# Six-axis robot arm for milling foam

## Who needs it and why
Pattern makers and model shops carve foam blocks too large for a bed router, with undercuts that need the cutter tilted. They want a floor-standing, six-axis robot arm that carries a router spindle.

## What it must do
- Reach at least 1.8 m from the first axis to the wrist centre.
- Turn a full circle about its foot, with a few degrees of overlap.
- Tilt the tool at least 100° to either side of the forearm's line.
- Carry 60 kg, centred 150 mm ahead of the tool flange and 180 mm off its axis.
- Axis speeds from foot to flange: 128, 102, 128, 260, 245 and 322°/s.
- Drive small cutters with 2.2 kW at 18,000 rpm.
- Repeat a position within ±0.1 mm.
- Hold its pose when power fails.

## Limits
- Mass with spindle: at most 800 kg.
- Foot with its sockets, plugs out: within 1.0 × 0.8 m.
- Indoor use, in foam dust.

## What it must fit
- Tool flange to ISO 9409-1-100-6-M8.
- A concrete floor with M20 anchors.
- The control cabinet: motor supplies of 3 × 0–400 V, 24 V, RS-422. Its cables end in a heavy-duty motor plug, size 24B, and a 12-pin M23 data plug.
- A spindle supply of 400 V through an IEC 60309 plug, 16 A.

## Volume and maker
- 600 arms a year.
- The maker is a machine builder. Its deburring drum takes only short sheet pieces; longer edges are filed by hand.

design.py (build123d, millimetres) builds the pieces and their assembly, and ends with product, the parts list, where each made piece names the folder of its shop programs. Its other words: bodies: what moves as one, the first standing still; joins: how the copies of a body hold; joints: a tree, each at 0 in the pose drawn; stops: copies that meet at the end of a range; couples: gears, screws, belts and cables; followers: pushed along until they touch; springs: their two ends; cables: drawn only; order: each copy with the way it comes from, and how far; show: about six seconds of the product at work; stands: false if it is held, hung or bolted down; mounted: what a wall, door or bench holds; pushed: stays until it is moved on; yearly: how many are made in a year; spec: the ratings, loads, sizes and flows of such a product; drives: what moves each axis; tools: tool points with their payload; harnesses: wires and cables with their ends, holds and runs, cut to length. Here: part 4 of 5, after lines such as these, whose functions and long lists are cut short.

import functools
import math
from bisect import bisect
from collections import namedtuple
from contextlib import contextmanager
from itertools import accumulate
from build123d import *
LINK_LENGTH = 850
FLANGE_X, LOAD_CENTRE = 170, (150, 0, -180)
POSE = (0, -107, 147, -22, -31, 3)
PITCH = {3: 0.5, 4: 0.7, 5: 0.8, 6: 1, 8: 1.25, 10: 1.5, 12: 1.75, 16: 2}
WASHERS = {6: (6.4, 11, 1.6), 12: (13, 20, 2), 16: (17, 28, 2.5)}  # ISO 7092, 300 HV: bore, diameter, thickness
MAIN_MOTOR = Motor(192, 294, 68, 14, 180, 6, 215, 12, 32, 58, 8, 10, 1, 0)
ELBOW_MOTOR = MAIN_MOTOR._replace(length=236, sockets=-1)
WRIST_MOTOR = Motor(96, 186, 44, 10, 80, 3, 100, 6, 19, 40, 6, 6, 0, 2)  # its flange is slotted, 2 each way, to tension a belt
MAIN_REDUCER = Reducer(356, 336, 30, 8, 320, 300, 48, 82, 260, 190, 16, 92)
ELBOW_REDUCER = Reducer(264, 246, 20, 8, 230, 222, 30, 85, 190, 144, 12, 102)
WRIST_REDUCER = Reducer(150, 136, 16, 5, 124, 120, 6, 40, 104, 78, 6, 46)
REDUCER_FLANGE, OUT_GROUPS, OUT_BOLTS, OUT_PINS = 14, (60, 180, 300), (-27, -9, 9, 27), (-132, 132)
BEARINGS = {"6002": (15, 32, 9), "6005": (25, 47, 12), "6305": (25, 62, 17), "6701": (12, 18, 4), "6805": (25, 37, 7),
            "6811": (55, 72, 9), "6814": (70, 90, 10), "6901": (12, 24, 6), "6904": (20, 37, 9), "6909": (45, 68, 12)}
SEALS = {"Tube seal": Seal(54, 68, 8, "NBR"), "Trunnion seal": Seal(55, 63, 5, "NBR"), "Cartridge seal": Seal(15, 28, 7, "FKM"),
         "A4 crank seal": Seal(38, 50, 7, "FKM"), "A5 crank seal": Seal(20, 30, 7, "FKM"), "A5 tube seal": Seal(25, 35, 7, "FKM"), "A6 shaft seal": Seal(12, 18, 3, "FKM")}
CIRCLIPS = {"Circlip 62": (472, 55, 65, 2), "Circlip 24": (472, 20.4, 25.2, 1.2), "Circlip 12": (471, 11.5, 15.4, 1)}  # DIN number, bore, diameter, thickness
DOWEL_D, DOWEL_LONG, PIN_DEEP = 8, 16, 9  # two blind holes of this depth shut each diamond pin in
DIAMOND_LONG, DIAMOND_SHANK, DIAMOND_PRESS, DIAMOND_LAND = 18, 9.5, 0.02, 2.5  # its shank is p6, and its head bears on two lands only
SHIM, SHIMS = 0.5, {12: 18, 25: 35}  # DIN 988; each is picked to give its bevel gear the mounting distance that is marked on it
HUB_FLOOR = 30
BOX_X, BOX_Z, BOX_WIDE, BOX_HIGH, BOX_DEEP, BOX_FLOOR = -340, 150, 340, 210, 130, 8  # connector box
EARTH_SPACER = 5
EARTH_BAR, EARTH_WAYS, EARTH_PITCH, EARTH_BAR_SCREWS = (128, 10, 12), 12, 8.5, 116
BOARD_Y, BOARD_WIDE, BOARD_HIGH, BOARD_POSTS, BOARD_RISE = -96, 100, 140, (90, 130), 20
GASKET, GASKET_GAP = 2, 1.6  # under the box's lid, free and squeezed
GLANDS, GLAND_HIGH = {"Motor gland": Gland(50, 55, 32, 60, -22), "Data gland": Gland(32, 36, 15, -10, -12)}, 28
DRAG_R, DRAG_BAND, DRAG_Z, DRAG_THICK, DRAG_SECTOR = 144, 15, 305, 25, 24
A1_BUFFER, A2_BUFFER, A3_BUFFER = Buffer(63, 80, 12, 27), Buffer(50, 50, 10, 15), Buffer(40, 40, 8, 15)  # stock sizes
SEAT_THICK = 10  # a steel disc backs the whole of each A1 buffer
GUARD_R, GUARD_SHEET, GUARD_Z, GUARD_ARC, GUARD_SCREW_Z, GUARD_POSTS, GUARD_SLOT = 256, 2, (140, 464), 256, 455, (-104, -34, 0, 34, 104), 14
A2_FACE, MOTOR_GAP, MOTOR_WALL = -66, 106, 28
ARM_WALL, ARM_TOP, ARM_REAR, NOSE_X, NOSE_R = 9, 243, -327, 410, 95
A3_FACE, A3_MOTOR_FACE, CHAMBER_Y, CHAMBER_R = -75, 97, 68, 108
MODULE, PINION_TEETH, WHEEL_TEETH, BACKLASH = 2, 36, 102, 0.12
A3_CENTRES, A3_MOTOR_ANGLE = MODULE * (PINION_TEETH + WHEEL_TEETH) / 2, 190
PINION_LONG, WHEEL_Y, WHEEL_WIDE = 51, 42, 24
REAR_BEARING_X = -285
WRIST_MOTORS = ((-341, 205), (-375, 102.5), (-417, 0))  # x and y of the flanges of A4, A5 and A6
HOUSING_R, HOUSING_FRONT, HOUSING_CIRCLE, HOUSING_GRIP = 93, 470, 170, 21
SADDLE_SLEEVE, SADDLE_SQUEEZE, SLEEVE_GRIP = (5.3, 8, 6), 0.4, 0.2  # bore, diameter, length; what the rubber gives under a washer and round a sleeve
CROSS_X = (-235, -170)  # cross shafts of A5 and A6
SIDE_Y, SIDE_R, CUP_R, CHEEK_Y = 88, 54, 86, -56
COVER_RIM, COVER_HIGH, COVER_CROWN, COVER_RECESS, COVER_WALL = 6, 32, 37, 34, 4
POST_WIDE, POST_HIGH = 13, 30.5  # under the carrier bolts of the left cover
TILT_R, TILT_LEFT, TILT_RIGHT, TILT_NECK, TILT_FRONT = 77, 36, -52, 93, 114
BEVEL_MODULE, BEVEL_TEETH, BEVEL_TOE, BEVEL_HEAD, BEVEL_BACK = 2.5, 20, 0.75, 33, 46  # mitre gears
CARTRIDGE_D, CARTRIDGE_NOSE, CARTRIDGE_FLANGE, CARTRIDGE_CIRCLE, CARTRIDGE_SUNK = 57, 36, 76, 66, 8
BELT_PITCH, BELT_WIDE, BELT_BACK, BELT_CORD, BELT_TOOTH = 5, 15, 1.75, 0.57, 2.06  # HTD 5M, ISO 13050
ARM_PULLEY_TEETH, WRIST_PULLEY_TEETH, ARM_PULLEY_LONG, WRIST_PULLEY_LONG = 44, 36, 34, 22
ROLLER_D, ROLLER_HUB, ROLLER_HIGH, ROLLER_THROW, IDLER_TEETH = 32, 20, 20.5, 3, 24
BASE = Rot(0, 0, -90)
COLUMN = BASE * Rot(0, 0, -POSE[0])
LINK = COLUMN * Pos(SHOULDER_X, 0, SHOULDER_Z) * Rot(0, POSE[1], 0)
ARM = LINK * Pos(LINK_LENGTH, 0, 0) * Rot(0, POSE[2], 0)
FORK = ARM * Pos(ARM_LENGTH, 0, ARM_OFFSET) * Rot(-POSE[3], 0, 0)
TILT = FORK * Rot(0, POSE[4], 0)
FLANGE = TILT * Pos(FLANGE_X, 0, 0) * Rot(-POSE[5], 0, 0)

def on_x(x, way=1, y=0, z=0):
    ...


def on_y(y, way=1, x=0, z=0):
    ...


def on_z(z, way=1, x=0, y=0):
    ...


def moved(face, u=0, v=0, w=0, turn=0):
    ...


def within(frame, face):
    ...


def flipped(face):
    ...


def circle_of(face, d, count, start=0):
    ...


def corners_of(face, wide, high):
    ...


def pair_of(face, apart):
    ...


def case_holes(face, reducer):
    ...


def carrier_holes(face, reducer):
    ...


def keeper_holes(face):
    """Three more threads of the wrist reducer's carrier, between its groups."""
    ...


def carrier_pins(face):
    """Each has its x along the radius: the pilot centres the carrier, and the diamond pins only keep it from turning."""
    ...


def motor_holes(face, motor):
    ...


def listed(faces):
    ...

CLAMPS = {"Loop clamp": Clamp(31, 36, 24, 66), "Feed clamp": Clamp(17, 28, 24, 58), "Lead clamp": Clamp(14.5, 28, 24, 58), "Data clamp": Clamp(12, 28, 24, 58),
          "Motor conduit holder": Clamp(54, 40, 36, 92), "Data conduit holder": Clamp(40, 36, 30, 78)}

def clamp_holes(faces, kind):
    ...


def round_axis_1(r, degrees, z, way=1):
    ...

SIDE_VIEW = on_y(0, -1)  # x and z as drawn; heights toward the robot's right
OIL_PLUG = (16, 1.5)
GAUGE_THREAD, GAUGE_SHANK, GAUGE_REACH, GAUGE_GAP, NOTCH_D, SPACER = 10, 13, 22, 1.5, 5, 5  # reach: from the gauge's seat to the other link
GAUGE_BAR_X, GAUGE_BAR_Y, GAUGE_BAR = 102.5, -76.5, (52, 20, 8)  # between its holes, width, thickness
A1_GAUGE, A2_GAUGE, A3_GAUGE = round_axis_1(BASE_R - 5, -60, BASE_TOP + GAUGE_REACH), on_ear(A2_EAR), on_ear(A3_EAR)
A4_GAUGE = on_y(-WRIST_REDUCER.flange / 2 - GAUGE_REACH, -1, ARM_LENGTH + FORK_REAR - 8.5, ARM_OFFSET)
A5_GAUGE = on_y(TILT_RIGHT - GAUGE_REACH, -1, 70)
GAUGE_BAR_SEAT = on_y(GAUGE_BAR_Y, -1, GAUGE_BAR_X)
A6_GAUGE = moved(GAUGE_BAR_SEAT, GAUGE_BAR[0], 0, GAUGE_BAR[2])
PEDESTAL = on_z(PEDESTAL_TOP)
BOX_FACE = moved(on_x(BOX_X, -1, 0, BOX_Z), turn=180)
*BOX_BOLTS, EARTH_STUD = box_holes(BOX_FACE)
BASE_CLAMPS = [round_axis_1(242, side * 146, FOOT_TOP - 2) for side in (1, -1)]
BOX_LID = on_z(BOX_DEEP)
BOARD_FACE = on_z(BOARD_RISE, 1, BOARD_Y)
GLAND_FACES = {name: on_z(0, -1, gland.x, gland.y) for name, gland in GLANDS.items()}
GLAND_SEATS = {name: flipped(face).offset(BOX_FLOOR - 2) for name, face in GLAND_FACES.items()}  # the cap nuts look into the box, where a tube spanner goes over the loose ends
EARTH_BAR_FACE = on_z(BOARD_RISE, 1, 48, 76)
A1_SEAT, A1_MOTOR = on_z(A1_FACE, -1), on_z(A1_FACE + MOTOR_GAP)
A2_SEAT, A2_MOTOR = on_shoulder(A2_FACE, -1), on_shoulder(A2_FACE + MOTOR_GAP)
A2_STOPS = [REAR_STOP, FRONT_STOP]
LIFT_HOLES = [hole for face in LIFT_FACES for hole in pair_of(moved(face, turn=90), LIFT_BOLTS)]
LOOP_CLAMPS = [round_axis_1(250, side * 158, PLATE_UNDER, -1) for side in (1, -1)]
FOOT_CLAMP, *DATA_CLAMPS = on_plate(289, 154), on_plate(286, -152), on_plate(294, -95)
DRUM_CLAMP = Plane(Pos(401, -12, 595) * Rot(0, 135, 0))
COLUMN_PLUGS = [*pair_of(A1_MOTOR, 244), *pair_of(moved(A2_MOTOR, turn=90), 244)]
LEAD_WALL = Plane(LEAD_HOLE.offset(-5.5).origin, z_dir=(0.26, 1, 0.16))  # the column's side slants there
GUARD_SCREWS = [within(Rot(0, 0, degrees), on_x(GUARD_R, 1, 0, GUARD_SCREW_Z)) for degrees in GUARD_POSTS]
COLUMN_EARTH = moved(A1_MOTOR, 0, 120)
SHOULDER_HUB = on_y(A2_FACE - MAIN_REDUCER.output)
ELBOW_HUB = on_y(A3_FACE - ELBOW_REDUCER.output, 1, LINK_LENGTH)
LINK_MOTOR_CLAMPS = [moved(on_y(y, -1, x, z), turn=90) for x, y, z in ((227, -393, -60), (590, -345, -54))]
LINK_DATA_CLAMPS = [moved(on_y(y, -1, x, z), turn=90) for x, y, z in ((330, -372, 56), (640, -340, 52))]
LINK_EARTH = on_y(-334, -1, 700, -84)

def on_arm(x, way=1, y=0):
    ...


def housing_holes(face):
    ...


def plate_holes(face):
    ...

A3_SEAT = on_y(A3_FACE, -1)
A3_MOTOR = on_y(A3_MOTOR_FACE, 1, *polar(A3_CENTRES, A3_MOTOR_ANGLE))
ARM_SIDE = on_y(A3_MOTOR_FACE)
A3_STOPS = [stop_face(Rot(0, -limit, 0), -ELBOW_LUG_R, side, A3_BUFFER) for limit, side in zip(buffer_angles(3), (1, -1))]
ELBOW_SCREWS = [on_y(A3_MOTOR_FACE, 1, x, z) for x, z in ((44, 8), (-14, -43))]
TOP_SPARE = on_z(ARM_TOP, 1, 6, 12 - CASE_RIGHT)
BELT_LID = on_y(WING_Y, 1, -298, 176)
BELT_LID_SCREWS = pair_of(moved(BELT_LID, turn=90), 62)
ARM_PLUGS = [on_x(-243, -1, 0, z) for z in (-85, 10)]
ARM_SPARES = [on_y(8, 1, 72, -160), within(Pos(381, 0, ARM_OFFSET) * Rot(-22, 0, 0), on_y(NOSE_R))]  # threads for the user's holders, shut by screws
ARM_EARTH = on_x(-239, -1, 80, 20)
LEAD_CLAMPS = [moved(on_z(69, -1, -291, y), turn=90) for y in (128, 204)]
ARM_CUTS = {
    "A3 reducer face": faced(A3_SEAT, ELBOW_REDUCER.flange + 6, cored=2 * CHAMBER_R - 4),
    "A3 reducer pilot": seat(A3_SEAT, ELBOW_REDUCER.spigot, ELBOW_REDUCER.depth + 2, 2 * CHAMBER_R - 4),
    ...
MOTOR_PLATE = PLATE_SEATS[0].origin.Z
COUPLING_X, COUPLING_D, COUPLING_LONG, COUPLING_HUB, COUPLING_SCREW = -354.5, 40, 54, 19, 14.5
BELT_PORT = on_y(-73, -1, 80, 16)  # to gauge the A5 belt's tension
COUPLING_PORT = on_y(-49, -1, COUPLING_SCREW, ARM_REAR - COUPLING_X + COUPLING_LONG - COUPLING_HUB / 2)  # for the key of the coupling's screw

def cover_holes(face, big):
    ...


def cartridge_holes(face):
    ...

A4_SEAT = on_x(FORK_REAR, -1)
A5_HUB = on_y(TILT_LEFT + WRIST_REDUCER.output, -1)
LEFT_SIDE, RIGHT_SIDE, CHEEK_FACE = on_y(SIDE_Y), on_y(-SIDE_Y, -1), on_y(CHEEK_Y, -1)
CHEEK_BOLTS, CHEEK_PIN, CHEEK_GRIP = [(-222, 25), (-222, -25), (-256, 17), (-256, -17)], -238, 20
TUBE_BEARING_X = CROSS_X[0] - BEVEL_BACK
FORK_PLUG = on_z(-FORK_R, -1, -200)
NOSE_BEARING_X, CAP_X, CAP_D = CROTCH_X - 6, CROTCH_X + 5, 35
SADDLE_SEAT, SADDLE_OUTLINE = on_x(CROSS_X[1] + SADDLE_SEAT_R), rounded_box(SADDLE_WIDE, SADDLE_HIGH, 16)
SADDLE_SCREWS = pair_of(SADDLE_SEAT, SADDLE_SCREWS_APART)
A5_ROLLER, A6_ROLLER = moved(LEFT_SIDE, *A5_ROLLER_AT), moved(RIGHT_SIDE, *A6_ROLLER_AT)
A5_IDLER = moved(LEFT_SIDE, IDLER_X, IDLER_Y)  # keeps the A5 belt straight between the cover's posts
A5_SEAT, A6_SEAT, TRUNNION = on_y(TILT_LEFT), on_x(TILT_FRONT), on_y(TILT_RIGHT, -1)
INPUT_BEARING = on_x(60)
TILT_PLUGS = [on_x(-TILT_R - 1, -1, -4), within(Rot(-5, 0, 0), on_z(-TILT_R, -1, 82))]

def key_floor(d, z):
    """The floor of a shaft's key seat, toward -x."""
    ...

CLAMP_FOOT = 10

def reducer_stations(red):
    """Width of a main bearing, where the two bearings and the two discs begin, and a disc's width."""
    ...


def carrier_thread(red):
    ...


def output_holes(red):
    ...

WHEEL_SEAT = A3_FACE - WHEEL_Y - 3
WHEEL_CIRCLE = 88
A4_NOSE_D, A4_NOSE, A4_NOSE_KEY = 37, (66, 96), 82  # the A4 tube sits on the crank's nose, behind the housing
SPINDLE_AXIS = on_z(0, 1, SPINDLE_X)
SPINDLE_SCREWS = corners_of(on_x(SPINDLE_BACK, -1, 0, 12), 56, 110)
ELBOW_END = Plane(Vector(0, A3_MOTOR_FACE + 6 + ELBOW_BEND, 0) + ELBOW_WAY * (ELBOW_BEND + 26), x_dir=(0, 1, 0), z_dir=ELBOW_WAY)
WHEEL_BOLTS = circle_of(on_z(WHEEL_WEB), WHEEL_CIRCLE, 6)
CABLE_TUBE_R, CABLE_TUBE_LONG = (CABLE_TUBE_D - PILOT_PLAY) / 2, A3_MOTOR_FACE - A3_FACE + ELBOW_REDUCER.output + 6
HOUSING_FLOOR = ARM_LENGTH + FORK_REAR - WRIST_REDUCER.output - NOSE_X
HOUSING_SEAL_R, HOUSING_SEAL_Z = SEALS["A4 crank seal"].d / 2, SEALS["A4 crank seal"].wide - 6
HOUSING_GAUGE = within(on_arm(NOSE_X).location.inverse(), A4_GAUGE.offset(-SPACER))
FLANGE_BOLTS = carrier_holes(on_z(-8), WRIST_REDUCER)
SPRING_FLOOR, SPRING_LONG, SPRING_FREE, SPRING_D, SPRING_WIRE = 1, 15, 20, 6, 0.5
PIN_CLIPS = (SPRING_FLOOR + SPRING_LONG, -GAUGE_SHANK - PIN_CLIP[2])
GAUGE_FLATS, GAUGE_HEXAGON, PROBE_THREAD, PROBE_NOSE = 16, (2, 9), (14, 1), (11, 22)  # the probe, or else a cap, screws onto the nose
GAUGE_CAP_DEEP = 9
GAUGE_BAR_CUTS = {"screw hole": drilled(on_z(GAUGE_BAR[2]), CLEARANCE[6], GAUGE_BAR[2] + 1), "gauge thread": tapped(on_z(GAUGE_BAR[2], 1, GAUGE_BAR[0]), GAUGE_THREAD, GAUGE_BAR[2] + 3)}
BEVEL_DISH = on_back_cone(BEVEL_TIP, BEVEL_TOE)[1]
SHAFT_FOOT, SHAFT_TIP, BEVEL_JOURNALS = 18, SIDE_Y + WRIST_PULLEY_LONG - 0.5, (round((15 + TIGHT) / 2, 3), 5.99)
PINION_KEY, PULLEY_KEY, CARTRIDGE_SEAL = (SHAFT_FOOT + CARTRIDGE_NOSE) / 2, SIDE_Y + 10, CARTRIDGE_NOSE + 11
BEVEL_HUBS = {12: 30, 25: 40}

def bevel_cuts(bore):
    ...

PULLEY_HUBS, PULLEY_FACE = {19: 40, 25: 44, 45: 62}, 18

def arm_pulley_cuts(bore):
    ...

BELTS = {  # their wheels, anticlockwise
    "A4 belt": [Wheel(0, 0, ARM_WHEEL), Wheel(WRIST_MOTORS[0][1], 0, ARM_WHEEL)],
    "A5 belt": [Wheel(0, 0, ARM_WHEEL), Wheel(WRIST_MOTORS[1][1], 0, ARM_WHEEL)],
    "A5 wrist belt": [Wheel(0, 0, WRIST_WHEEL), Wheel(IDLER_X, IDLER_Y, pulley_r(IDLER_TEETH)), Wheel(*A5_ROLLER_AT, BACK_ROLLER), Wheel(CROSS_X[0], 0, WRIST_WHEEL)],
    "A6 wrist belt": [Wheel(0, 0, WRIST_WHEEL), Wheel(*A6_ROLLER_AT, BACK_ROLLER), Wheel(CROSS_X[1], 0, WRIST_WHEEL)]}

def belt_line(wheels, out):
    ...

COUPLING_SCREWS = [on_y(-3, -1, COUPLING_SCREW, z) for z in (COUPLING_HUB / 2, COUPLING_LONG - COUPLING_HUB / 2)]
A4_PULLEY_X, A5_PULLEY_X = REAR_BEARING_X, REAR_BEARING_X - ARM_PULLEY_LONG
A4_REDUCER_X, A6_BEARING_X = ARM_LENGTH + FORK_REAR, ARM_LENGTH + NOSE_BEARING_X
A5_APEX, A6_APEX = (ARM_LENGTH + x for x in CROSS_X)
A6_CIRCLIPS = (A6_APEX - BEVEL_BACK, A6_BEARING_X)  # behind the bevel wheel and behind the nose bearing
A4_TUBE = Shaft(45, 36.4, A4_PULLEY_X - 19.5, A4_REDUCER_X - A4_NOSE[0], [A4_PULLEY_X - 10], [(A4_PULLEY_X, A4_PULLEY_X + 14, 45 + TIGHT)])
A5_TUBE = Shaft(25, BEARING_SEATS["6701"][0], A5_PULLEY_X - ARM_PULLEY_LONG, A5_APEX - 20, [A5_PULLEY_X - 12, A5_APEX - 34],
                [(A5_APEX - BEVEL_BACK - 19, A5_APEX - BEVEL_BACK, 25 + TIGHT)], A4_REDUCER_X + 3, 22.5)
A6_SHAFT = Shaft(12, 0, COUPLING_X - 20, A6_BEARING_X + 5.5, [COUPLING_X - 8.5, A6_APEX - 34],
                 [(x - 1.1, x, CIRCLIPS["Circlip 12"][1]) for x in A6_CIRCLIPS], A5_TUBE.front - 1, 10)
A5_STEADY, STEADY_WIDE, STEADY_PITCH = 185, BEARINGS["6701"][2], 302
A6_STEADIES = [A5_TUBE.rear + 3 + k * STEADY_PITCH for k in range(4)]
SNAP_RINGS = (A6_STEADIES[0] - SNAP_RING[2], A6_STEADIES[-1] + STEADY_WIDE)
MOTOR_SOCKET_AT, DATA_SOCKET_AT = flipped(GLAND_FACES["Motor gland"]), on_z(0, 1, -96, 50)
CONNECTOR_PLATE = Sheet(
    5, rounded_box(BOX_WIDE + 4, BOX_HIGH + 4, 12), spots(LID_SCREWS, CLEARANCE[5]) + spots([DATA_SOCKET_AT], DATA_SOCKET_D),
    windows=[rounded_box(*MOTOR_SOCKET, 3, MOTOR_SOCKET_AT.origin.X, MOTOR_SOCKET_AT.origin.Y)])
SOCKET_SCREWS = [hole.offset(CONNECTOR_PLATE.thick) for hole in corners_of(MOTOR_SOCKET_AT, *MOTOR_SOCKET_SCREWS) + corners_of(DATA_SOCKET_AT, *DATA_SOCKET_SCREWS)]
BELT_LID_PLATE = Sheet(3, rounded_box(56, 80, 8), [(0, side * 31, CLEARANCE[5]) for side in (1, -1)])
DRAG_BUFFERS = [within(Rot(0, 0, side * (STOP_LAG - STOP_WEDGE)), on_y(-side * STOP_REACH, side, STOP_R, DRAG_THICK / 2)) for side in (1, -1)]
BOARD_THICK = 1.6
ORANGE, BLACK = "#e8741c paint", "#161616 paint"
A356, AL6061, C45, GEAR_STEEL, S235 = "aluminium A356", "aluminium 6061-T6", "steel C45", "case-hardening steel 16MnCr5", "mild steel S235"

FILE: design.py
MADE = {
    "Base": ("cast iron", BLACK), "Connector box": (A356, BLACK), "Connector plate": (S235, BLACK), "Resolver board": ("FR4", "green plastic"),
    "Column": ("ductile iron", ORANGE), "Slot cover": (S235, BLACK), "Trailing stop": ("wear steel 450 HB", "zinc steel"), "Input pinion": (GEAR_STEEL, "steel"),
    "Link arm": (A356, ORANGE), "Forearm": (A356, ORANGE), "Centre wheel": (GEAR_STEEL, "steel"), "Cable tube": (C45, "blackened steel"),
    "Motor plate": (A356, ORANGE), "Belt lid": (S235, "zinc steel"), "Service cover": (S235, BLACK), "Lid gasket": ("rubber EPDM", "black rubber"),
    "Gauge pin": ("stainless steel 420", "stainless steel"), "Gauge spring": ("spring steel", "steel"), "A4 tube": (C45, "steel"), "A5 tube": (C45, "steel"), "A6 shaft": (C45, "steel"),
    "Wrist housing": (AL6061, ORANGE), "Fork": (A356, ORANGE), "Fork cheek": (AL6061, ORANGE), "Left cover": (A356, ORANGE), "Right cover": (A356, ORANGE),
    "Tilting body": (A356, ORANGE), "Bevel shaft": (C45, "steel"), "Bearing cartridge": (C45, "blackened steel"), "Tool flange": ("alloy steel 42CrMo4", "steel"),
    "Gauge cartridge": ("stainless steel 303", "stainless steel"), "Adapter plate": (AL6061, "aluminium"), "Spindle bracket": (AL6061, "#b5252a paint"),
    "Ring bracket": (S235, "zinc steel"), "Ring bar": (AL6061, "aluminium"), "Bar post": (AL6061, "aluminium"), "Ring arm": (S235, "#3c3f3a paint"),
    "Gauge bar": (S235, "blackened steel"), "Buffer seat": (S235, "zinc steel"), "Loop guard": (S235, "zinc steel"), "Wrist buffer": ("rubber NBR", "black rubber"),
    "Steady spacer": (S235, "steel"),
}
PIECES = {name: {"folder": name.lower().replace(" ", "_"), "material": material, "finish": finish} for name, (material, finish) in MADE.items()}


def threads(faces, d, long, male=False, pitch=0):
    return [{"male": male, "d": d, "pitch": pitch or PITCH[d], "from": list(face.origin), "to": list(face.offset(-long).origin)} for face in listed(faces)]


def buy(piece, name, finish, material, grams, **more):
    PIECES[piece] = {"bought": name, "finish": finish, "material": material, "grams": grams, **more}


PIECES["Gauge cartridge"]["threads"] = threads(on_z(-2.5), GAUGE_THREAD, GAUGE_SHANK - 2.5, male=True)
PIECES["Gauge cartridge"]["threads"] += threads(on_z(PROBE_NOSE[1]), PROBE_THREAD[0], PROBE_NOSE[1] - PROBE_NOSE[0], True, PROBE_THREAD[1])
buy("Gauge cap", "polyamide protective screw cap M{}x{}".format(*PROBE_THREAD), "black plastic", "PA6", 1.3,
    threads=threads(Plane.XY, PROBE_THREAD[0], GAUGE_CAP_DEEP, pitch=PROBE_THREAD[1]))
for piece, face, long in (("Column", [A1_GAUGE, A2_GAUGE], 13), ("Forearm", A3_GAUGE, 13), ("Wrist housing", HOUSING_GAUGE, 13), ("Fork cheek", A5_GAUGE, 13),
                          ("Gauge bar", GAUGE_BAR_CUTS["gauge thread"].faces, GAUGE_BAR[2])):
    PIECES[piece]["threads"] = threads(face, GAUGE_THREAD, long)

for size, motor, name, grams in (
        ("Main", MAIN_MOTOR, "AC servomotor 600 V 5.4 kW, 27 Nm at standstill, 14 A 3000 rpm with 24 V brake, resolver and thermistor", (8000, 12000, 7000, 2600, 400)),
        ("Elbow", ELBOW_MOTOR, "AC servomotor 600 V 3.8 kW, 18 Nm at standstill, 10 A 3000 rpm with 24 V brake, resolver and thermistor", (7000, 7000, 4500, 2600, 400)),
        ("Wrist", WRIST_MOTOR, "AC servomotor 600 V 1.4 kW, 4 Nm at standstill, 5 A 6000 rpm with 24 V brake, resolver and thermistor", (1600, 2500, 1300, 500, 150))):
    for part, finish, g in zip(("case", "stator", "rotor", "brake", "resolver"), (BLACK, "copper", "steel", "blackened steel", "brass"), grams):
        buy(f"{size} motor {part}", name, finish, "aluminium" if part == "case" else "steel", g)
    if motor.sockets:
        PIECES[f"{size} motor rotor"]["threads"] = threads(on_z(motor.shaft_long), 12, 28)

for size, red, name, grams, cranks in (
        ("Main", MAIN_REDUCER, "cycloidal reducer 3900 Nm, two discs, two main bearings", (13000, 17000, 5000, 2500, 150), {"Main": 3500}),
        ("Elbow", ELBOW_REDUCER, "hollow-shaft cycloidal reducer 1500 Nm, two discs, two main bearings", (6500, 7500, 2200, 1200, 100), {"Elbow": 3500}),
        ("Wrist", WRIST_REDUCER, "cycloidal bearing reducer 260 Nm, two discs, two main bearings", (1250, 1500, 330, 70, 10), {"A4": 560, "A5": 560, "A6": 720})):
    for part, finish, g in zip(("case", "carrier", "disc", "bearing", "seal"), (ORANGE, "steel", "blackened steel", "chrome", "black rubber"), grams):
        buy(f"{size} reducer {part}", name, finish, "rubber NBR" if part == "seal" else "steel", g)
    PIECES[f"{size} reducer carrier"]["threads"] = threads(output_holes(red), red.out_bolt, carrier_thread(red))
    for kind, g in cranks.items():
        buy(f"{kind} reducer crank", name, "steel", "steel", g)
PIECES["Elbow reducer crank"]["threads"] = threads(circle_of(on_z(WHEEL_SEAT, -1), WHEEL_CIRCLE, 6), 6, 14)
PIECES["A5 reducer crank"]["threads"] = threads(on_z(SHAFT_TIP - TILT_LEFT), 5, 12)
PIECES["Main reducer carrier"]["threads"] += threads(on_z(MAIN_REDUCER.output), OIL_PLUG[0], 8, pitch=OIL_PLUG[1])

for name, (bore, d, wide) in BEARINGS.items():
    for ring, share in (("inner", 0.3), ("outer", 0.7)):
        buy(f"Bearing {name} {ring}", f"BEARING {name}", "steel", "steel", round(share * (d * d - bore * bore) * wide / 240))
for size, d in (("motor", MAIN_MOTOR.pilot), ("main", MAIN_REDUCER.spigot), ("elbow", ELBOW_REDUCER.spigot), ("wrist", WRIST_REDUCER.spigot)):
    buy(f"O ring {size}", f"O-ring {d - 5} x 2 NBR 70", "black rubber", "rubber NBR", round(d / 80))  # drawn stretched into its groove
SPINDLE = "air-cooled router spindle motor 400 V 2.2 kW 18000 rpm with ER20 collet"
for part, finish, material, g in (("body", "#d9d6cf paint", "aluminium", 4200), ("box", "#d9d6cf paint", "aluminium", 95), ("gasket", "black rubber", "rubber NBR", 5),
                                  ("nose", "#8b8f8c paint", "aluminium", 600), ("cap", "blackened steel", "steel", 250),
                                  ("grille", "black plastic", "PA6", 20), ("gland", "dark grey plastic", "PA6", 10), ("shaft", "steel", "steel", 1900)):
    buy(f"Spindle {part}", SPINDLE, finish, material, g)
PIECES["Spindle body"]["threads"] = threads(SPINDLE_SCREWS, 6, 12)
PIECES["Spindle shaft"]["threads"] = threads(SPINDLE_AXIS.offset(-150), 25, 16, True, 1.5)
buy("Collet nut", "ER20 clamping nut M25x1.5", "blackened steel", "steel", 85, threads=threads(on_z(-151), 25, 15, pitch=1.5))
buy("Collet", "ER20 slit spring collet 6", "steel", "spring steel", 40)
buy("Cutter", "HSS ball-nose foam cutter 6 x 97", "steel", "tool steel", 19)
buy("Key", "parallel key DIN 6885 A 4x4x16", "steel", "steel", 2)
for name, (din, bore, d, thick) in CIRCLIPS.items():
    buy(name, f"{name.lower()} x {thick} DIN {din}", "blackened steel", "spring steel", round((d * d - bore * bore) * thick / 180, 1), flexible=True)
buy("Snap ring", "snap ring for bores SB 18", "blackened steel", "spring steel", 0.6, flexible=True)
for name, (shaft, d, wide, rubber) in SEALS.items():
    buy(name, f"shaft seal {shaft} x {d} x {wide} {rubber}", "black rubber", f"rubber {rubber}", math.ceil((d * d - shaft * shaft) * wide / 800))
for bore, d in SHIMS.items():
    buy(f"Shim {bore}", f"shim washer DIN 988 {bore} x {d}, 0.3 to 0.7 as measured", "steel", "steel", round((d * d - bore * bore) * SHIM / 160, 1))
MITRE = f"ground Zerol mitre gear, module {BEVEL_MODULE}, {BEVEL_TEETH} teeth, case-hardened, ISO class 6"
buy("Bevel pinion", f"{MITRE}, left hand, bore 12 with keyway", "steel", GEAR_STEEL, 160)
for piece, bore in (("Bevel wheel", 12), ("Bevel ring", 25)):
    buy(piece, f"{MITRE}, right hand, bore {bore} with keyway", "steel", GEAR_STEEL, 200, threads=threads(bevel_cuts(bore)["set screw"].faces, 5, (BEVEL_HUBS[bore] - bore) / 2))
for (bore, hub), piece, grams in zip(PULLEY_HUBS.items(), ("Motor pulley", "A5 pulley", "A4 pulley"), (600, 580, 470)):
    buy(piece, f"hobbed pulley HTD {ARM_PULLEY_TEETH}-5M-{BELT_WIDE}, finish-bored {bore} with keyway", "blackened steel", "steel", grams,
        threads=threads(arm_pulley_cuts(bore)["set screw"].faces, 5, (hub - bore) / 2))
buy("Wrist pulley", f"hobbed pulley HTD {WRIST_PULLEY_TEETH}-5M-{BELT_WIDE}, finish-bored 12 with keyway", "blackened steel", "steel", 350)
for belt, wheels in BELTS.items():
    buy(belt, f"toothed belt HTD {round(belt_line(wheels, BELT_CORD).length)}-5M-{BELT_WIDE}", "black rubber", "rubber CR", 35)
for piece, name in (("Tensioner", f"eccentric tension roller {ROLLER_D} on two sealed ball bearings"), ("Idler", f"idler pulley HTD {IDLER_TEETH}-5M-{BELT_WIDE} on two sealed ball bearings")):
    buy(f"{piece} hub", name, "steel", "steel", 45)
    buy(f"{piece} shell", name, "aluminium", "aluminium", 30)
buy("Coupling", "balanced bellows coupling 18 Nm, clamping hubs 12 and 19 with keyways", "aluminium", "aluminium", 130, threads=threads([hole.offset(-3.6) for hole in COUPLING_SCREWS], 4, 10))
for name, gland in GLANDS.items():
    buy(name, f"EMC cable gland M{gland.thread}x1.5 IP68, multi-hole insert with screen contacts", "nickel", "brass", 4 * gland.thread, threads=threads(Plane.XY, gland.thread, 15, True, 1.5))
    buy(f"{name} nut", f"EMC lock nut M{gland.thread}x1.5", "nickel", "brass", gland.thread // 2, threads=threads(on_z(5), gland.thread, 5, pitch=1.5))
buy("Sealing cap", f"steel-cored sealing end cap {CAP_D} x 7", "black rubber", "rubber NBR", 9)
buy("Shaft washer", "washer ISO 7093 5.3 x 15 x 1.2", "zinc steel", "steel", 1)
buy("Spacer", f"spacer washer 10.5 x 18 x {SPACER}", "zinc steel", "steel", 7)
buy("Pinion washer", "washer DIN 440 13.5 x 44 x 4", "zinc steel", "steel", 43)
buy("Pulley washer", "washer DIN 440 5.5 x 18 x 2", "zinc steel", "steel", 4)
for d, (bore, wide, thick) in WASHERS.items():
    buy(f"Washer M{d}", f"hard washer {bore} x {wide} x {thick} 300 HV", "blackened steel", "steel", max(1, d - 9))
buy("Earth spacer", "spacer sleeve 8.4 x 15 x 5", "brass", "brass", 5)
buy("Oil plug", "magnetic taper plug DIN 906 M16x1.5", "zinc steel", "steel", 13, threads=threads(Plane.XY, 16, 10, True, 1.5))
for piece, (d, high, stud, long), shore, grams in (("A1 buffer", A1_BUFFER, 90, 380), ("Buffer", A2_BUFFER, 95, 155), ("A3 buffer", A3_BUFFER, 95, 85)):
    buy(piece, f"polyurethane stop buffer {d} x {high}, {shore} Shore A, with stud M{stud} x {long}", "black rubber", "steel", grams, threads=threads(Plane.XY, stud, long, True))
buy("Saddle sleeve", "spacer sleeve {} x {} x {}".format(*SADDLE_SLEEVE), "zinc steel", "steel", 1.3)
for kind, clamp in CLAMPS.items():
    buy(kind, f"conduit clamp {clamp.bore} with a hinged, latched cap", "black plastic", "PA6", 3 * clamp.bore)
buy("Guide ring", "dress-pack trumpet 104 in its holder, M10 stud", "black plastic", "PA6", 480, threads=threads(Plane.XY, 10, 20, True))
buy("Conduit eye", "split conduit holder 56", "black plastic", "PA6", 200)
buy("Cable elbow", "hinged clip-on flanged conduit elbow 90 degrees NW36", "black plastic", "PA6", 95)
buy("Arm conduit", "slit corrugated conduit NW36", "#4a4a4c plastic", "PA6", 50)
buy("Elbow band", "stepless ear clamp 53 x 9", "stainless steel", "stainless steel 304", 9)
buy("Earth bar", f"brass earth terminal bar, {EARTH_WAYS} ways for 0.75 to 10 mm2", "brass", "brass", 120)
buy("Edge trim", f"steel-cored push-on edge protector for {GUARD_SHEET} mm sheet", "black rubber", "rubber EPDM", 25)
buy("Cable grip", "split two-hole sealing insert 46", "black rubber", "rubber NBR", 25)
buy("Grommet", "open rubber grommet for a 44 hole in a 9 wall", "black rubber", "rubber EPDM", 12)
buy("Blanking plug", "polyamide blanking plug M16x1.5", "black plastic", "PA6", 2.5, threads=threads(Plane.XY, 16, 8, True, 1.5))
buy("Tube trumpet", "slit bell-mouth end sleeve for a 46 bore", "black plastic", "PA6", 28)
for part, finish, g in (("plug", "#e3dcc4 plastic", 130), ("collar", "#c0282c plastic", 60), ("coupler", "#e3dcc4 plastic", 110)):
    buy(f"CEE {part}", "IEC 60309 plug and coupler 400 V 16 A 3P+E", finish, "PA6", g)
buy("Motor socket", "heavy-duty bulkhead socket 24B, modular insert, 30 contacts and two leading ones for PE, 25 A 690 V", "grey paint", "aluminium", 420)
buy("Data socket", "M23 flange socket 12 pins", "nickel", "brass", 70)
PIECES["Dowel"] = {"bought": "ISO2338 8x16"}
buy("Diamond pin", "hardened diamond locating pin 8 x 18, shank p6, head g6", "steel", "steel", 6)
PIECES["Lifting bolt"] = {"bought": "ISO4017 M16x25"}
PIECES["Earth stud"] = {"bought": "ISO4762 M8x25", "finish": "brass"}
PIECES["Earth screw"] = {"bought": "ISO4762 M6x12", "finish": "brass"}
PIECES["Wing bolt"] = {"bought": "ISO4017 M8x40"}
PIECES["End screw"] = {"bought": "ISO7380 M5x10"}
PIECES["Nut M8"], PIECES["Nut M10"] = {"bought": "ISO7040 M8"}, {"bought": "ISO7040 M10"}
PIECES["Set screw"] = {"bought": "ISO4026 M5x6"}
PIECES["Pin clip"] = {"bought": "DIN6799 3.2"}

# ================================================================ assembly, in its order
# Screws and set screws go in with thread locker, and the wrist's flat joints lie on liquid sealant; neither is listed as a join
# All gears run in oil. A4's reducer shares the fork's room, and those of A5 and A6 the tilting body's; each is turned plug down to drain it.
FRAMES = {  # each body, and the frame in which its pieces are placed
    "base": BASE, "column": COLUMN, "link": LINK, "forearm": ARM, "fork": FORK, "tilt": TILT, "flange": FLANGE, "spindle": FLANGE, "trailing stop": BASE,
    "A1 rotor": COLUMN, "A2 rotor": COLUMN, "A3 rotor": ARM, "A3 input": ARM, "A4 rotor": ARM, "A4 input": ARM, "A5 rotor": ARM, "A5 tube": ARM, "A5 cross": FORK,
    "A5 input": FORK, "A6 rotor": ARM, "A6 cross": FORK, "A6 centre": TILT, "A6 input": TILT, "A5 idler": FORK, "A5 tensioner": FORK, "A6 tensioner": FORK}
GAUGES = [("column", A1_GAUGE, "Base-1"), ("column", A2_GAUGE, "Link arm-1"), ("forearm", A3_GAUGE, "Link arm-1"),  # body, seat, and the copy with the notch
          ("forearm", A4_GAUGE, "Wrist reducer case-1"), ("fork", A5_GAUGE, "Tilting body-1"), ("tilt", A6_GAUGE, "Tool flange-1")]
FRAMES |= {f"A{axis} gauge pin": FRAMES[body] for axis, (body, _, _) in enumerate(GAUGES, 1)}
PLACES, BODIES, JOINS, ORDER, UNITS = {}, {body: [] for body in FRAMES}, [], [], {}


def point(body, *p):
    return [round(v, 3) for v in (FRAMES[body] * Pos(*p)).position]


def heading(body, *way):
    return [round(v, 6) for v in (FRAMES[body] * Pos(*way)).position - FRAMES[body].position]


def place(piece, body, faces, frame=None):
    names = []
    for face in listed(faces):
        PLACES.setdefault(piece, []).append(FRAMES[frame or body] * face.location)
        names.append(f"{piece}-{len(PLACES[piece])}")
    BODIES[body] += names
    return names


def step(names, body, face, travel=120):
    """The copies come in against the face's normal."""
    ORDER.append({"put": names, "from": heading(body, face.z_dir), "travel": travel})
    return names


def put(piece, body, faces, travel=120, way=None, join=None):
    names = step(place(piece, body, faces), body, way or listed(faces)[0], travel)
    JOINS.extend([name, *join] for name in names if join)
    return names


def thread_on(piece, body, face):
    # belts are slipped over their pulleys, O-rings stretched over their spigots and the grommet folded into its hole
    ORDER.append({"put": place(piece, body, face), "in_place": "threaded"})
    return ORDER[-1]["put"]


@contextmanager
def built_aside(name, body, face, travel):
    first = len(ORDER)
    yield
    ORDER[first] = {"put": ORDER[first]["put"]}
    ORDER[first:] = [{"group": name, "steps": ORDER[first:]}]
    step([f"@{name}"], body, face, travel)


def screw(d, length, body, faces, grip, finish="blackened steel", travel=None):
    piece = f"{'Painted screw' if finish == ORANGE else 'Screw'} M{d}x{length}"
    PIECES[piece] = {"bought": f"ISO4762 M{d}x{length}", "finish": finish}
    return put(piece, body, [face.offset(grip) for face in listed(faces)], travel or length + 5)


def washered(d, length, body, faces, grip, finish="blackened steel", travel=None):
    """Hard washers keep the heads from sinking into light alloy."""
    put(f"Washer M{d}", body, [face.offset(grip) for face in faces], travel or 20)
    screw(d, length, body, faces, grip + WASHERS[d][2], finish, travel)


def bearing(name, face, housing, shaft, frame, way=None, travel=120):
    """housing, shaft: the ring's body and, for the ring that is fast, the copy and the join that hold it."""
    rings = [place(f"Bearing {name} {ring}", body, face, frame)[0] for ring, (body, *_) in (("outer", housing), ("inner", shaft))]
    JOINS.extend([ring, *join] for ring, (_, *join) in zip(rings, (housing, shaft)) if join)
    step(rings, frame, way or face, travel)


def key(body, shaft, face, d, z):
    put("Key", body, within(face.location, key_floor(d, z)), 10, join=(shaft, "press"))


def set_screw(body, hub_face, cuts, bore):
    hole = cuts["set screw"].faces[0]
    put("Set screw", body, within(hub_face.location, on_x(bore / 2 + 5.99, 1, 0, hole.origin.Z)), 12)


def clamp_on(kind, body, faces):
    for face in listed(faces):
        put(kind, body, face, 60)
        screw(6, 20, body, clamp_holes(face, kind), CLAMP_FOOT, travel=2 * CLAMPS[kind].rise + 15)


def place_motor(axis, size, body, face, rotor_face=None):
    fixed = [place(f"{size} motor {part}", body, face)[0] for part in ("case", "stator", "brake", "resolver")]
    rotor = place(f"{size} motor rotor", f"{axis} rotor", rotor_face or face)
    UNITS[f"{axis} motor"] = (fixed[0], rotor[0], body, face)
    return fixed + rotor


def main_motor(axis, size, motor, body, seat_face, turn, rotor_turn=0):
    face, shaft = moved(flipped(seat_face), turn=turn), moved(flipped(seat_face), turn=rotor_turn)
    with built_aside(f"{axis} motor", body, seat_face, 450):
        step(place_motor(axis, size, body, face, shaft), body, face)
        thread_on("O ring motor", body, face.offset(3))
        put("Input pinion", f"{axis} rotor", shaft.offset(motor.shoulder))
        put("Pinion washer", f"{axis} rotor", shaft.offset(motor.shoulder + PINION_LONG))
        screw(12, 25, f"{axis} rotor", shaft.offset(motor.shoulder + PINION_LONG), 4)
    washered(12, 35, body, motor_holes(seat_face, motor), motor.flange, "zinc steel")


def reducer(axis, size, red, crank, case_side, out_side, input_face):
    """case_side, out_side: the body, and the face in its frame on which the reducer's z = 0 lies."""
    _, bearings, discs, _ = reducer_stations(red)
    (fixed, face), (moving, out) = case_side, out_side
    case, carrier, shaft = place(f"{size} reducer case", fixed, face), place(f"{size} reducer carrier", moving, out), place(f"{crank} reducer crank", *input_face)
    rest = place(f"{size} reducer disc", moving, [out.offset(z) for z in discs]) + place(f"{size} reducer bearing", fixed, [face.offset(z) for z in bearings])
    step(case + carrier + shaft + rest + place(f"{size} reducer seal", fixed, face), fixed, face)
    thread_on(f"O ring {size.lower()}", fixed, face.offset(-3))
    UNITS[f"{axis} reducer"] = shaft + carrier


def end_screw(body, face):
    put("Pulley washer", body, face, 20)
    put("End screw", body, face.offset(2), 20)


def cartridge(name, face, body, shaft_face):
    """Both faces lie at the bevel's apex and look outward."""
    count, inward = len(PLACES.get("Bevel shaft", [])) + 1, flipped(shaft_face)
    shaft = (body, f"Bevel shaft-{count}", "press")
    with built_aside(name, "fork", face, 110):
        put("Bearing cartridge", "fork", face)
        put("Cartridge seal", "fork", face.offset(CARTRIDGE_SEAL), way=flipped(face), join=(f"Bearing cartridge-{count}", "press"))
        with built_aside(f"pinion of the {name}", body, inward, 120):
            put("Bevel shaft", body, shaft_face)
            bearing("6002", face.offset(CARTRIDGE_NOSE), ["fork"], shaft, "fork", flipped(face))
            put("Shim 12", body, inward.offset(-CARTRIDGE_NOSE), 30)
            key(body, shaft[1], shaft_face, 12, PINION_KEY)
            put("Bevel pinion", body, shaft_face, 30, inward)
            end_screw(body, inward.offset(-BEVEL_DISH))
        bearing("6002", face.offset(SIDE_Y - 9), ["fork"], shaft, "fork")
    screw(4, 12, "fork", cartridge_holes(face.offset(SIDE_Y - CARTRIDGE_SUNK)), 4)


def wrist_pulley(body, shaft, face, reverse):
    seat_face, end = face.offset(SIDE_Y), face.offset(SIDE_Y + WRIST_PULLEY_LONG)
    key(body, shaft, face, 12, PULLEY_KEY)
    put("Wrist pulley", body, flipped(end) if reverse else seat_face, 40, face)
    end_screw(body, end)


def roller(kind, body, face, throw):
    step(place(f"{kind} hub", "fork", face) + place(f"{kind} shell", body, face), "fork", face, 40)
    screw(6, 35, "fork", moved(face, throw), ROLLER_HIGH)


def gauge(axis, body, face):
    pin, aside = f"A{axis} gauge pin", Plane(face.origin, z_dir=-face.x_dir)
    with built_aside(f"A{axis} gauge", body, face, 25):
        put("Gauge pin", pin, face)
        put("Pin clip", pin, face.offset(PIN_CLIPS[0]), 10, aside)
        put("Gauge spring", body, face.offset(SPRING_FLOOR), 45, flipped(face))
        put("Gauge cartridge", body, face, 50, flipped(face))
        put("Pin clip", pin, face.offset(PIN_CLIPS[1]), 10, aside)
    put("Gauge cap", body, face.offset(PROBE_NOSE[1]), 15)


# ---------------------------------------------------------------- base and column
put("Base", "base", Plane.XY)
ORDER[0] = {"put": ["Base-1"]}
clamp_on("Lead clamp", "base", BASE_CLAMPS[0])
clamp_on("Loop clamp", "base", BASE_CLAMPS[1])
DRAG_SEAT = moved(on_z(DRAG_Z), turn=180)
with built_aside("trailing stop", "base", DRAG_SEAT, 200):  # it lies on grease
    put("Trailing stop", "trailing stop", DRAG_SEAT)
    for face in DRAG_BUFFERS:
        put("Buffer seat", "trailing stop", within(DRAG_SEAT.location, face), 30)
        put("A1 buffer", "trailing stop", within(DRAG_SEAT.location, face.offset(SEAT_THICK)), 35)
with built_aside("column", "column", Plane.XY, 300):
    put("Column", "column", Plane.XY)
    with built_aside("A1 reducer", "column", A1_SEAT, 200):
        reducer("A1", "Main", MAIN_REDUCER, "Main", ("column", A1_SEAT), ("base", A1_SEAT), ("A1 rotor", A1_SEAT))
    screw(8, 30, "column", case_holes(A1_SEAT, MAIN_REDUCER), REDUCER_FLANGE, ORANGE)
    put("Oil plug", "base", A1_SEAT.offset(MAIN_REDUCER.output), 30)  # the drain, at the lowest point of the oil
    clamp_on("Lead clamp", "column", LOOP_CLAMPS[0])
    clamp_on("Loop clamp", "column", LOOP_CLAMPS[1])
    put("Loop guard", "column", Plane.XY, 250, A1_SEAT)
    for face in GUARD_SCREWS:  # their low, round heads spare the loops
        put("End screw", "column", face.offset(GUARD_SHEET), 20)
    for side in (1, -1):
        face = round_axis_1(0, -side * GUARD_ARC / 2, sum(GUARD_Z) / 2, side)
        put("Edge trim", "column", face, 12, Plane(face.origin, z_dir=-face.y_dir), ("Loop guard-1", "press"))
screw(16, 55, "base", carrier_holes(flipped(PEDESTAL), MAIN_REDUCER), HUB_FLOOR)
put("Oil plug", "column", COLUMN_PLUGS[:2], 30)
main_motor("A1", "Main", MAIN_MOTOR, "column", A1_MOTOR, 180)

# ---------------------------------------------------------------- shoulder and link arm
with built_aside("A2 reducer", "column", A2_SEAT, 300):
    reducer("A2", "Main", MAIN_REDUCER, "Main", ("column", A2_SEAT), ("link", on_y(A2_FACE, -1)), ("A2 rotor", A2_SEAT))
    put("Oil plug", "link", flipped(SHOULDER_HUB), 30)
screw(8, 30, "column", case_holes(A2_SEAT, MAIN_REDUCER), REDUCER_FLANGE, ORANGE)
for face in A2_STOPS:
    put("Buffer", "column", face, 30)
put("Link arm", "link", Plane.XY, 300, SIDE_VIEW)
washered(16, 55, "link", carrier_holes(flipped(SHOULDER_HUB), MAIN_REDUCER), HUB_FLOOR)
put("Oil plug", "column", COLUMN_PLUGS[2:], 30)
main_motor("A2", "Main", MAIN_MOTOR, "column", A2_MOTOR, 90)

# ---------------------------------------------------------------- elbow and forearm
with built_aside("forearm", "forearm", ARM_SIDE, 300):
    put("Forearm", "forearm", Plane.XY)
    with built_aside("A3 reducer", "forearm", A3_SEAT, 260):
        crank_face = moved(A3_SEAT, turn=A3_MOTOR_ANGLE)
        wheel_face = flipped(crank_face).offset(WHEEL_Y - A3_FACE)
        reducer("A3", "Elbow", ELBOW_REDUCER, "Elbow", ("forearm", A3_SEAT), ("link", on_y(A3_FACE, -1, LINK_LENGTH)), ("A3 input", crank_face))
        put("Tube seal", "link", flipped(ELBOW_HUB.offset(SEALS["Tube seal"].wide)), join=("Elbow reducer carrier-1", "press"))
        put("Centre wheel", "A3 input", wheel_face)
        screw(6, 20, "A3 input", [within(wheel_face.location, hole) for hole in WHEEL_BOLTS], 0)
        bearing("6814", on_y(CHAMBER_Y), ["forearm"], ("A3 input", "Centre wheel-1", "press"), "forearm")
    screw(8, 30, "forearm", case_holes(A3_SEAT, ELBOW_REDUCER), REDUCER_FLANGE, ORANGE)
    put("Cable tube", "forearm", ARM_SIDE, 300, join=("Forearm-1", "glue"))  # set in sealing compound
    put("Oil plug", "forearm", ARM_PLUGS, 30)
    for face in A3_STOPS:
        put("A3 buffer", "forearm", face, 30)
washered(12, 50, "link", carrier_holes(flipped(ELBOW_HUB), ELBOW_REDUCER), HUB_FLOOR)
put("Tube trumpet", "forearm", flipped(ARM_SIDE).offset(CABLE_TUBE_LONG), 200, join=("Cable tube-1", "press"))
main_motor("A3", "Elbow", ELBOW_MOTOR, "forearm", A3_MOTOR, -90, A3_MOTOR_ANGLE + 180 / PINION_TEETH)

# ---------------------------------------------------------------- wrist, built on the bench with its three shafts
FORWARD, REARWARD = on_arm(0), on_arm(0, -1)
A5_CROSS, A6_CROSS, A6_CENTRE = on_y(0, 1, CROSS_X[0]), on_y(0, -1, CROSS_X[1]), on_y(0, -1)
A5_BEVEL, A6_BEVEL, CENTRE_BEVEL = (moved(face, turn=roll + 180 / BEVEL_TEETH) for face, roll in ((A5_CROSS, POSE[3]), (A6_CROSS, POSE[3]), (A6_CENTRE, 0)))  # rolled into mesh
with built_aside("wrist", "forearm", FORWARD, 850):
    put("Fork", "fork", Plane.XY)
    bearing("6901", on_x(NOSE_BEARING_X), ("fork", "Fork-1", "press"), ["A6 rotor"], "fork")
    put("Circlip 24", "fork", on_x(NOSE_BEARING_X + 6.05))
    with built_aside("inner shafts", "forearm", REARWARD, 260):
        put("A5 tube", "A5 tube", FORWARD)
        put("Snap ring", "A5 tube", on_arm(SNAP_RINGS[0]), 20, REARWARD)
        for x in A6_STEADIES:
            bearing("6701", on_arm(x), ["A5 tube"], ["A6 rotor"], "forearm", travel=A5_TUBE.front - x + 20)
            if x < A6_STEADIES[-1]:
                put("Steady spacer", "A5 tube", on_arm(x + STEADY_WIDE), A5_TUBE.front - x + 20)
        put("Snap ring", "A5 tube", on_arm(SNAP_RINGS[1]), 20)
        put("A6 shaft seal", "A5 tube", on_arm(A5_TUBE.front, -1), 20, FORWARD, ("A5 tube-1", "press"))
        bearing("6305", on_x(TUBE_BEARING_X, -1), ["fork"], ("A5 tube", "A5 tube-1", "press"), "fork", on_x(0))
        put("Shim 25", "A5 tube", on_arm(A5_APEX - BEVEL_BACK))
        key("A5 tube", "A5 tube-1", FORWARD, A5_TUBE.d, A5_TUBE.keys[1])
        put("Bevel ring", "A5 tube", on_arm(A5_APEX, -1), way=FORWARD)
        set_screw("A5 tube", on_arm(A5_APEX, -1), bevel_cuts(25), 25)
        with built_aside("A6 shaft", "forearm", FORWARD, 1000):
            put("A6 shaft", "A6 rotor", FORWARD)
            put("Circlip 12", "A6 rotor", on_arm(A6_CIRCLIPS[0] - 1))
            put("Shim 12", "A6 rotor", on_arm(A6_APEX - BEVEL_BACK))
            key("A6 rotor", "A6 shaft-1", FORWARD, A6_SHAFT.d, A6_SHAFT.keys[1])
            put("Bevel wheel", "A6 rotor", on_arm(A6_APEX, -1), way=FORWARD)
            set_screw("A6 rotor", on_arm(A6_APEX, -1), bevel_cuts(12), 12)
            put("Circlip 12", "A6 rotor", on_arm(A6_CIRCLIPS[1] - 1))
    put("Shaft washer", "A6 rotor", on_arm(A6_BEARING_X + 6), 30)
    put("End screw", "A6 rotor", on_arm(A6_BEARING_X + 7.2), 30)
    put("Sealing cap", "fork", on_x(CAP_X), 30, join=("Fork-1", "press"))
    put("Wrist buffer", "fork", Plane.XY, 40, SADDLE_SEAT)
    put("Saddle sleeve", "fork", SADDLE_SCREWS, 25)
    put("Shaft washer", "fork", [hole.offset(SADDLE_SLEEVE[2]) for hole in SADDLE_SCREWS], 20)
    screw(5, 16, "fork", SADDLE_SCREWS, SADDLE_SLEEVE[2] + 1.2)
    put("Circlip 62", "fork", on_x(TUBE_BEARING_X - 17.1, -1), 960)
    with built_aside("A4 reducer", "fork", A4_SEAT, 900):
        a4_face = on_arm(A4_REDUCER_X, -1)
        reducer("A4", "Wrist", WRIST_REDUCER, "A4", ("fork", A4_SEAT), ("forearm", a4_face), ("A4 input", a4_face))
        put("A5 tube seal", "A4 input", a4_face.offset(-5), 20, FORWARD, ("A4 reducer crank-1", "press"))
    screw(5, 25, "fork", case_holes(A4_SEAT, WRIST_REDUCER), REDUCER_FLANGE)
    with built_aside("wrist housing", "forearm", REARWARD, 900):
        put("Wrist housing", "forearm", on_arm(NOSE_X))
        put("A4 crank seal", "forearm", on_arm(NOSE_X + HOUSING_SEAL_Z, -1), 20, join=("Wrist housing-1", "press"))
        put("Diamond pin", "forearm", carrier_pins(on_arm(NOSE_X + HOUSING_FLOOR - DIAMOND_SHANK)), 60, join=("Wrist housing-1", "press"))  # these carry A4's torque
    washered(6, 35, "forearm", carrier_holes(on_arm(NOSE_X, -1), WRIST_REDUCER), 6)
    key("A4 input", "A4 reducer crank-1", a4_face, A4_NOSE_D, A4_NOSE_KEY)
    with built_aside("A4 tube", "forearm", REARWARD, 850):
        put("A4 tube", "A4 input", FORWARD)
        bearing("6805", on_arm(A5_STEADY), ("A4 input", "A4 tube-1", "glue"), ["A5 tube"], "forearm", travel=330)
    put("Diamond pin", "fork", carrier_pins(A5_HUB.offset(-DIAMOND_SHANK)), 30, join=("Fork-1", "press"))  # these carry A5's torque
    with built_aside("tilting body", "tilt", TRUNNION, 220):
        put("Tilting body", "tilt", Plane.XY)
        with built_aside("A6 reducer", "tilt", A6_SEAT, 120):
            reducer("A6", "Wrist", WRIST_REDUCER, "A6", ("tilt", A6_SEAT), ("flange", on_x(TILT_FRONT - FLANGE_X)), ("A6 input", A6_SEAT))
            bearing("6904", flipped(INPUT_BEARING), ["tilt"], ("A6 input", "A6 reducer crank-1", "press"), "tilt")
            put("Shim 12", "A6 input", on_x(BEVEL_BACK, -1), 40)
            key("A6 input", "A6 reducer crank-1", on_x(0), 12, BEVEL_BACK - 12)
        screw(5, 25, "tilt", case_holes(A6_SEAT, WRIST_REDUCER), REDUCER_FLANGE)
        ORDER.append({"put": place("Bevel wheel", "A6 input", on_x(0)), "path": [heading("tilt", -30, 0, 0), heading("tilt", 0, 90, 0)]})
        set_screw("A6 input", on_x(0), bevel_cuts(12), 12)
        put("Trunnion seal", "tilt", on_y(-CARTRIDGE_NOSE - 1, -1), 30, join=("Tilting body-1", "press"))
        bearing("6811", flipped(TRUNNION), ("tilt", "Tilting body-1", "press"), ["fork"], "tilt", TRUNNION)
        with built_aside("A5 reducer", "tilt", A5_SEAT, 80):
            reducer("A5", "Wrist", WRIST_REDUCER, "A5", ("tilt", A5_SEAT), ("fork", A5_SEAT), ("A5 input", A5_SEAT))
        screw(5, 25, "tilt", case_holes(A5_SEAT, WRIST_REDUCER), REDUCER_FLANGE)
        for face in TILT_PLUGS:
            put("Oil plug", "tilt", face.offset(-1), 30)
        put("Tool flange", "flange", on_x(0))
        screw(6, 16, "flange", [within(on_x(0).location, hole) for hole in FLANGE_BOLTS], 0)
    screw(6, 20, "fork", keeper_holes(LEFT_SIDE), 0)  # these hold the tilting body while the left cover is off
    put("A5 crank seal", "fork", LEFT_SIDE.offset(-8), 40, join=("Fork-1", "press"))
    put("Dowel", "fork", moved(CHEEK_FACE, CHEEK_PIN, 0, -8), join=("Fork-1", "press"))
    put("Fork cheek", "fork", Plane.XY, way=CHEEK_FACE)
    screw(8, 35, "fork", [moved(CHEEK_FACE, *p) for p in CHEEK_BOLTS], CHEEK_GRIP)
    cartridge("A5 cross shaft", A5_CROSS, "A5 cross", A5_BEVEL)
    cartridge("A6 cross shaft", A6_CROSS, "A6 cross", A6_BEVEL)
    cartridge("A6 centre shaft", A6_CENTRE, "A6 centre", CENTRE_BEVEL)
    wrist_pulley("A5 cross", "Bevel shaft-1", A5_BEVEL, True)
    wrist_pulley("A5 input", "A5 reducer crank-1", on_y(0), False)
    wrist_pulley("A6 cross", "Bevel shaft-2", A6_BEVEL, True)
    wrist_pulley("A6 centre", "Bevel shaft-3", CENTRE_BEVEL, False)
    for side, belt in ((LEFT_SIDE, "A5 wrist belt"), (RIGHT_SIDE, "A6 wrist belt")):
        thread_on(belt, "fork", side.offset(WRIST_PULLEY_LONG / 2))  # it has 15 of slack until its roller is in
    roller("Idler", "A5 idler", A5_IDLER, 0)
    roller("Tensioner", "A5 tensioner", A5_ROLLER, ROLLER_THROW)
    roller("Tensioner", "A6 tensioner", A6_ROLLER, ROLLER_THROW)
    for side, cover, big in ((LEFT_SIDE, "Left cover", True), (RIGHT_SIDE, "Right cover", False)):
        put(cover, "fork", side)
        screw(4, 12, "fork", cover_holes(side, big), COVER_RIM - 1.5)
    washered(6, 55, "fork", carrier_holes(LEFT_SIDE, WRIST_REDUCER), POST_HIGH, ORANGE)
    put("Oil plug", "fork", FORK_PLUG.offset(-1), 30)
for k in range(0, 16, 4):
    screw(6, 35, "forearm", housing_holes(on_arm(NOSE_X))[k:k + 4], HOUSING_GRIP, travel=80)

# ---------------------------------------------------------------- belts and motors behind the elbow
bearing("6909", on_arm(REAR_BEARING_X), ["forearm"], ("A4 input", "A4 tube-1", "press"), "forearm", REARWARD)  # warmed, it slips on without force
for piece, body, tube, shaft, x in (("A4 pulley", "A4 input", "A4 tube-1", A4_TUBE, A4_PULLEY_X), ("A5 pulley", "A5 tube", "A5 tube-1", A5_TUBE, A5_PULLEY_X)):
    key(body, tube, FORWARD, shaft.d, shaft.keys[0])
    ORDER[-1] = {"put": ORDER[-1]["put"], "path": [heading("forearm", 0, -5, 0), heading("forearm", -120, 0, 0)]}
    with built_aside(piece, body, REARWARD, 120):
        put(piece, body, on_arm(x, -1))
        set_screw(body, on_arm(x, -1), arm_pulley_cuts(shaft.d), shaft.d)
        if shaft is A4_TUBE:
            bearing("6005", on_arm(A5_PULLEY_X), (body, "A4 pulley-1", "press"), ["A5 tube"], "forearm", REARWARD)
COUPLING = on_arm(COUPLING_X, -1)
key("A6 rotor", "A6 shaft-1", FORWARD, A6_SHAFT.d, A6_SHAFT.keys[0])
put("Coupling", "A6 rotor", COUPLING, join=("A6 shaft-1", "clamp"))
screw(4, 12, "A6 rotor", within(COUPLING.location, COUPLING_SCREWS[0]), 0, travel=40)
for belt, x in (("A4 belt", A4_PULLEY_X), ("A5 belt", A5_PULLEY_X)):
    thread_on(belt, "forearm", on_arm(x - ARM_PULLEY_LONG + PULLEY_FACE / 2))
NEAR_PIN, FAR_PIN = ARM_CUTS["motor plate pins"].faces
put("Dowel", "forearm", NEAR_PIN.offset(-DOWEL_LONG / 2), join=("Forearm-1", "press"))
put("Diamond pin", "forearm", Plane(FAR_PIN.origin, x_dir=FAR_PIN.origin - NEAR_PIN.origin, z_dir=FAR_PIN.z_dir).offset(-DIAMOND_SHANK), join=("Forearm-1", "press"))
put("Motor plate", "forearm", on_arm(ARM_REAR, -1))
screw(8, 30, "forearm", plate_holes(on_arm(ARM_REAR, -1)), MOTOR_PLATE - 1, ORANGE)
for axis, (x, y), pulley_x in zip(("A4", "A5", "A6"), WRIST_MOTORS, (A4_PULLEY_X, A5_PULLEY_X, None)):
    if pulley_x:
        hub = on_arm(pulley_x - 2 * ARM_PULLEY_LONG + PULLEY_FACE, 1, y)
        with built_aside(f"{axis} motor", "forearm", REARWARD, 300):
            step(place_motor(axis, "Wrist", "forearm", moved(on_arm(x, 1, y), turn=-90), on_arm(x, 1, y)), "forearm", REARWARD)
            put("Motor pulley", f"{axis} rotor", hub)
            set_screw(f"{axis} rotor", hub, arm_pulley_cuts(WRIST_MOTOR.shaft), WRIST_MOTOR.shaft)
    else:
        step(place_motor(axis, "Wrist", "forearm", moved(on_arm(x, 1, y), turn=-90), on_arm(x, 1, y)), "forearm", REARWARD)
    washered(6, 25, "forearm", motor_holes(on_arm(x, -1, y), WRIST_MOTOR), WRIST_MOTOR.flange, travel=300)
screw(4, 12, "A6 rotor", within(COUPLING.location, COUPLING_SCREWS[1]), 0, travel=70)
put("Blanking plug", "forearm", [within(on_arm(ARM_REAR, -1).location, port) for port in (BELT_PORT, COUPLING_PORT)], 30)
put("Belt lid", "forearm", BELT_LID)
screw(5, 12, "forearm", BELT_LID_SCREWS, BELT_LID_PLATE.thick)

# ---------------------------------------------------------------- gauges, conduit holders and connector box
put("Gauge bar", "tilt", GAUGE_BAR_SEAT, 30)
screw(6, 20, "tilt", GAUGE_BAR_SEAT, GAUGE_BAR[2])
put("Spacer", "forearm", A4_GAUGE.offset(-SPACER), 20)
for axis, (body, face, _) in enumerate(GAUGES, 1):
    gauge(axis, body, face)
for face in ARM_SPARES:
    put("Spacer", "forearm", face, 20)
    screw(10, 16, "forearm", face, SPACER, "zinc steel")
screw(8, 14, "forearm", TOP_SPARE, 0)
for side in (LIFT_HOLES[:4], LIFT_HOLES[4:]):
    put("Washer M16", "column", side, 20)
    put("Lifting bolt", "column", [hole.offset(WASHERS[16][2]) for hole in side], 40)
thread_on("Grommet", "column", LEAD_WALL)
clamp_on("Motor conduit holder", "column", [FOOT_CLAMP, DRUM_CLAMP])
clamp_on("Motor conduit holder", "link", LINK_MOTOR_CLAMPS)
clamp_on("Data conduit holder", "column", DATA_CLAMPS)
clamp_on("Data conduit holder", "link", LINK_DATA_CLAMPS)
clamp_on("Feed clamp", "forearm", LEAD_CLAMPS[0])
clamp_on("Data clamp", "forearm", LEAD_CLAMPS[1])
put("Cable grip", "forearm", ARM_SIDE.offset(-13), join=("Cable tube-1", "press"))
with built_aside("cable elbow", "forearm", ARM_SIDE, 300):
    put("Cable elbow", "forearm", Plane.XY)
    put("Elbow band", "forearm", ELBOW_END.offset(-12), 20, join=("Cable elbow-1", "crimp"))
    put("Arm conduit", "forearm", Plane.XY, 40, ELBOW_END, ("Cable elbow-1", "clamp"))
screw(5, 12, "forearm", ELBOW_SCREWS, 5)
BOX = BOX_FACE.location
LID_TOP = BOX_DEEP + GASKET_GAP + CONNECTOR_PLATE.thick
CONNECTOR_SEAT, CONNECTOR_FACE = BOX_FACE.offset(BOX_DEEP + GASKET_GAP), BOX_FACE.offset(LID_TOP)
with built_aside("connector box", "base", BOX_FACE, 120):
    put("Connector box", "base", BOX_FACE)
    for name, face in GLAND_FACES.items():
        put(name, "base", within(BOX, GLAND_SEATS[name]), 150)
        put(f"{name} nut", "base", within(BOX, face), 30)
    put("Earth bar", "base", within(BOX, EARTH_BAR_FACE), 150)
    screw(4, 20, "base", pair_of(within(BOX, EARTH_BAR_FACE), EARTH_BAR_SCREWS), EARTH_BAR[2])
screw(8, 20, "base", BOX_BOLTS, BOX_FLOOR - 2)
EARTH_LUG = EARTH_STUD.offset(BOX_FLOOR - 2 + EARTH_SPACER)
EARTH_POINTS = {"column": (COLUMN_EARTH, (-1, 0, 0)), "link": (LINK_EARTH, (-1, 0, 0)), "forearm": (ARM_EARTH, (0, 0, -1))}  # and the way that the wire leaves
for body, (face, _) in EARTH_POINTS.items():
    put("Earth screw", body, face.offset(1), 400 if body == "column" else 30)
put("Earth spacer", "base", EARTH_LUG, 150)
put("Earth stud", "base", EARTH_LUG.offset(1), 150)
put("Resolver board", "base", within(BOX, BOARD_FACE), 150)
screw(3, 8, "base", corners_of(within(BOX, BOARD_FACE), *BOARD_POSTS), BOARD_THICK)
put("Lid gasket", "base", within(BOX, BOX_LID), 30)
with built_aside("connector plate", "base", BOX_FACE, 60):
    put("Connector plate", "base", CONNECTOR_SEAT)
    put("Motor socket", "base", within(CONNECTOR_FACE.location, MOTOR_SOCKET_AT))
    put("Data socket", "base", within(CONNECTOR_FACE.location, DATA_SOCKET_AT))
    screw(4, 10, "base", [within(CONNECTOR_SEAT.location, hole) for hole in SOCKET_SCREWS], 5)
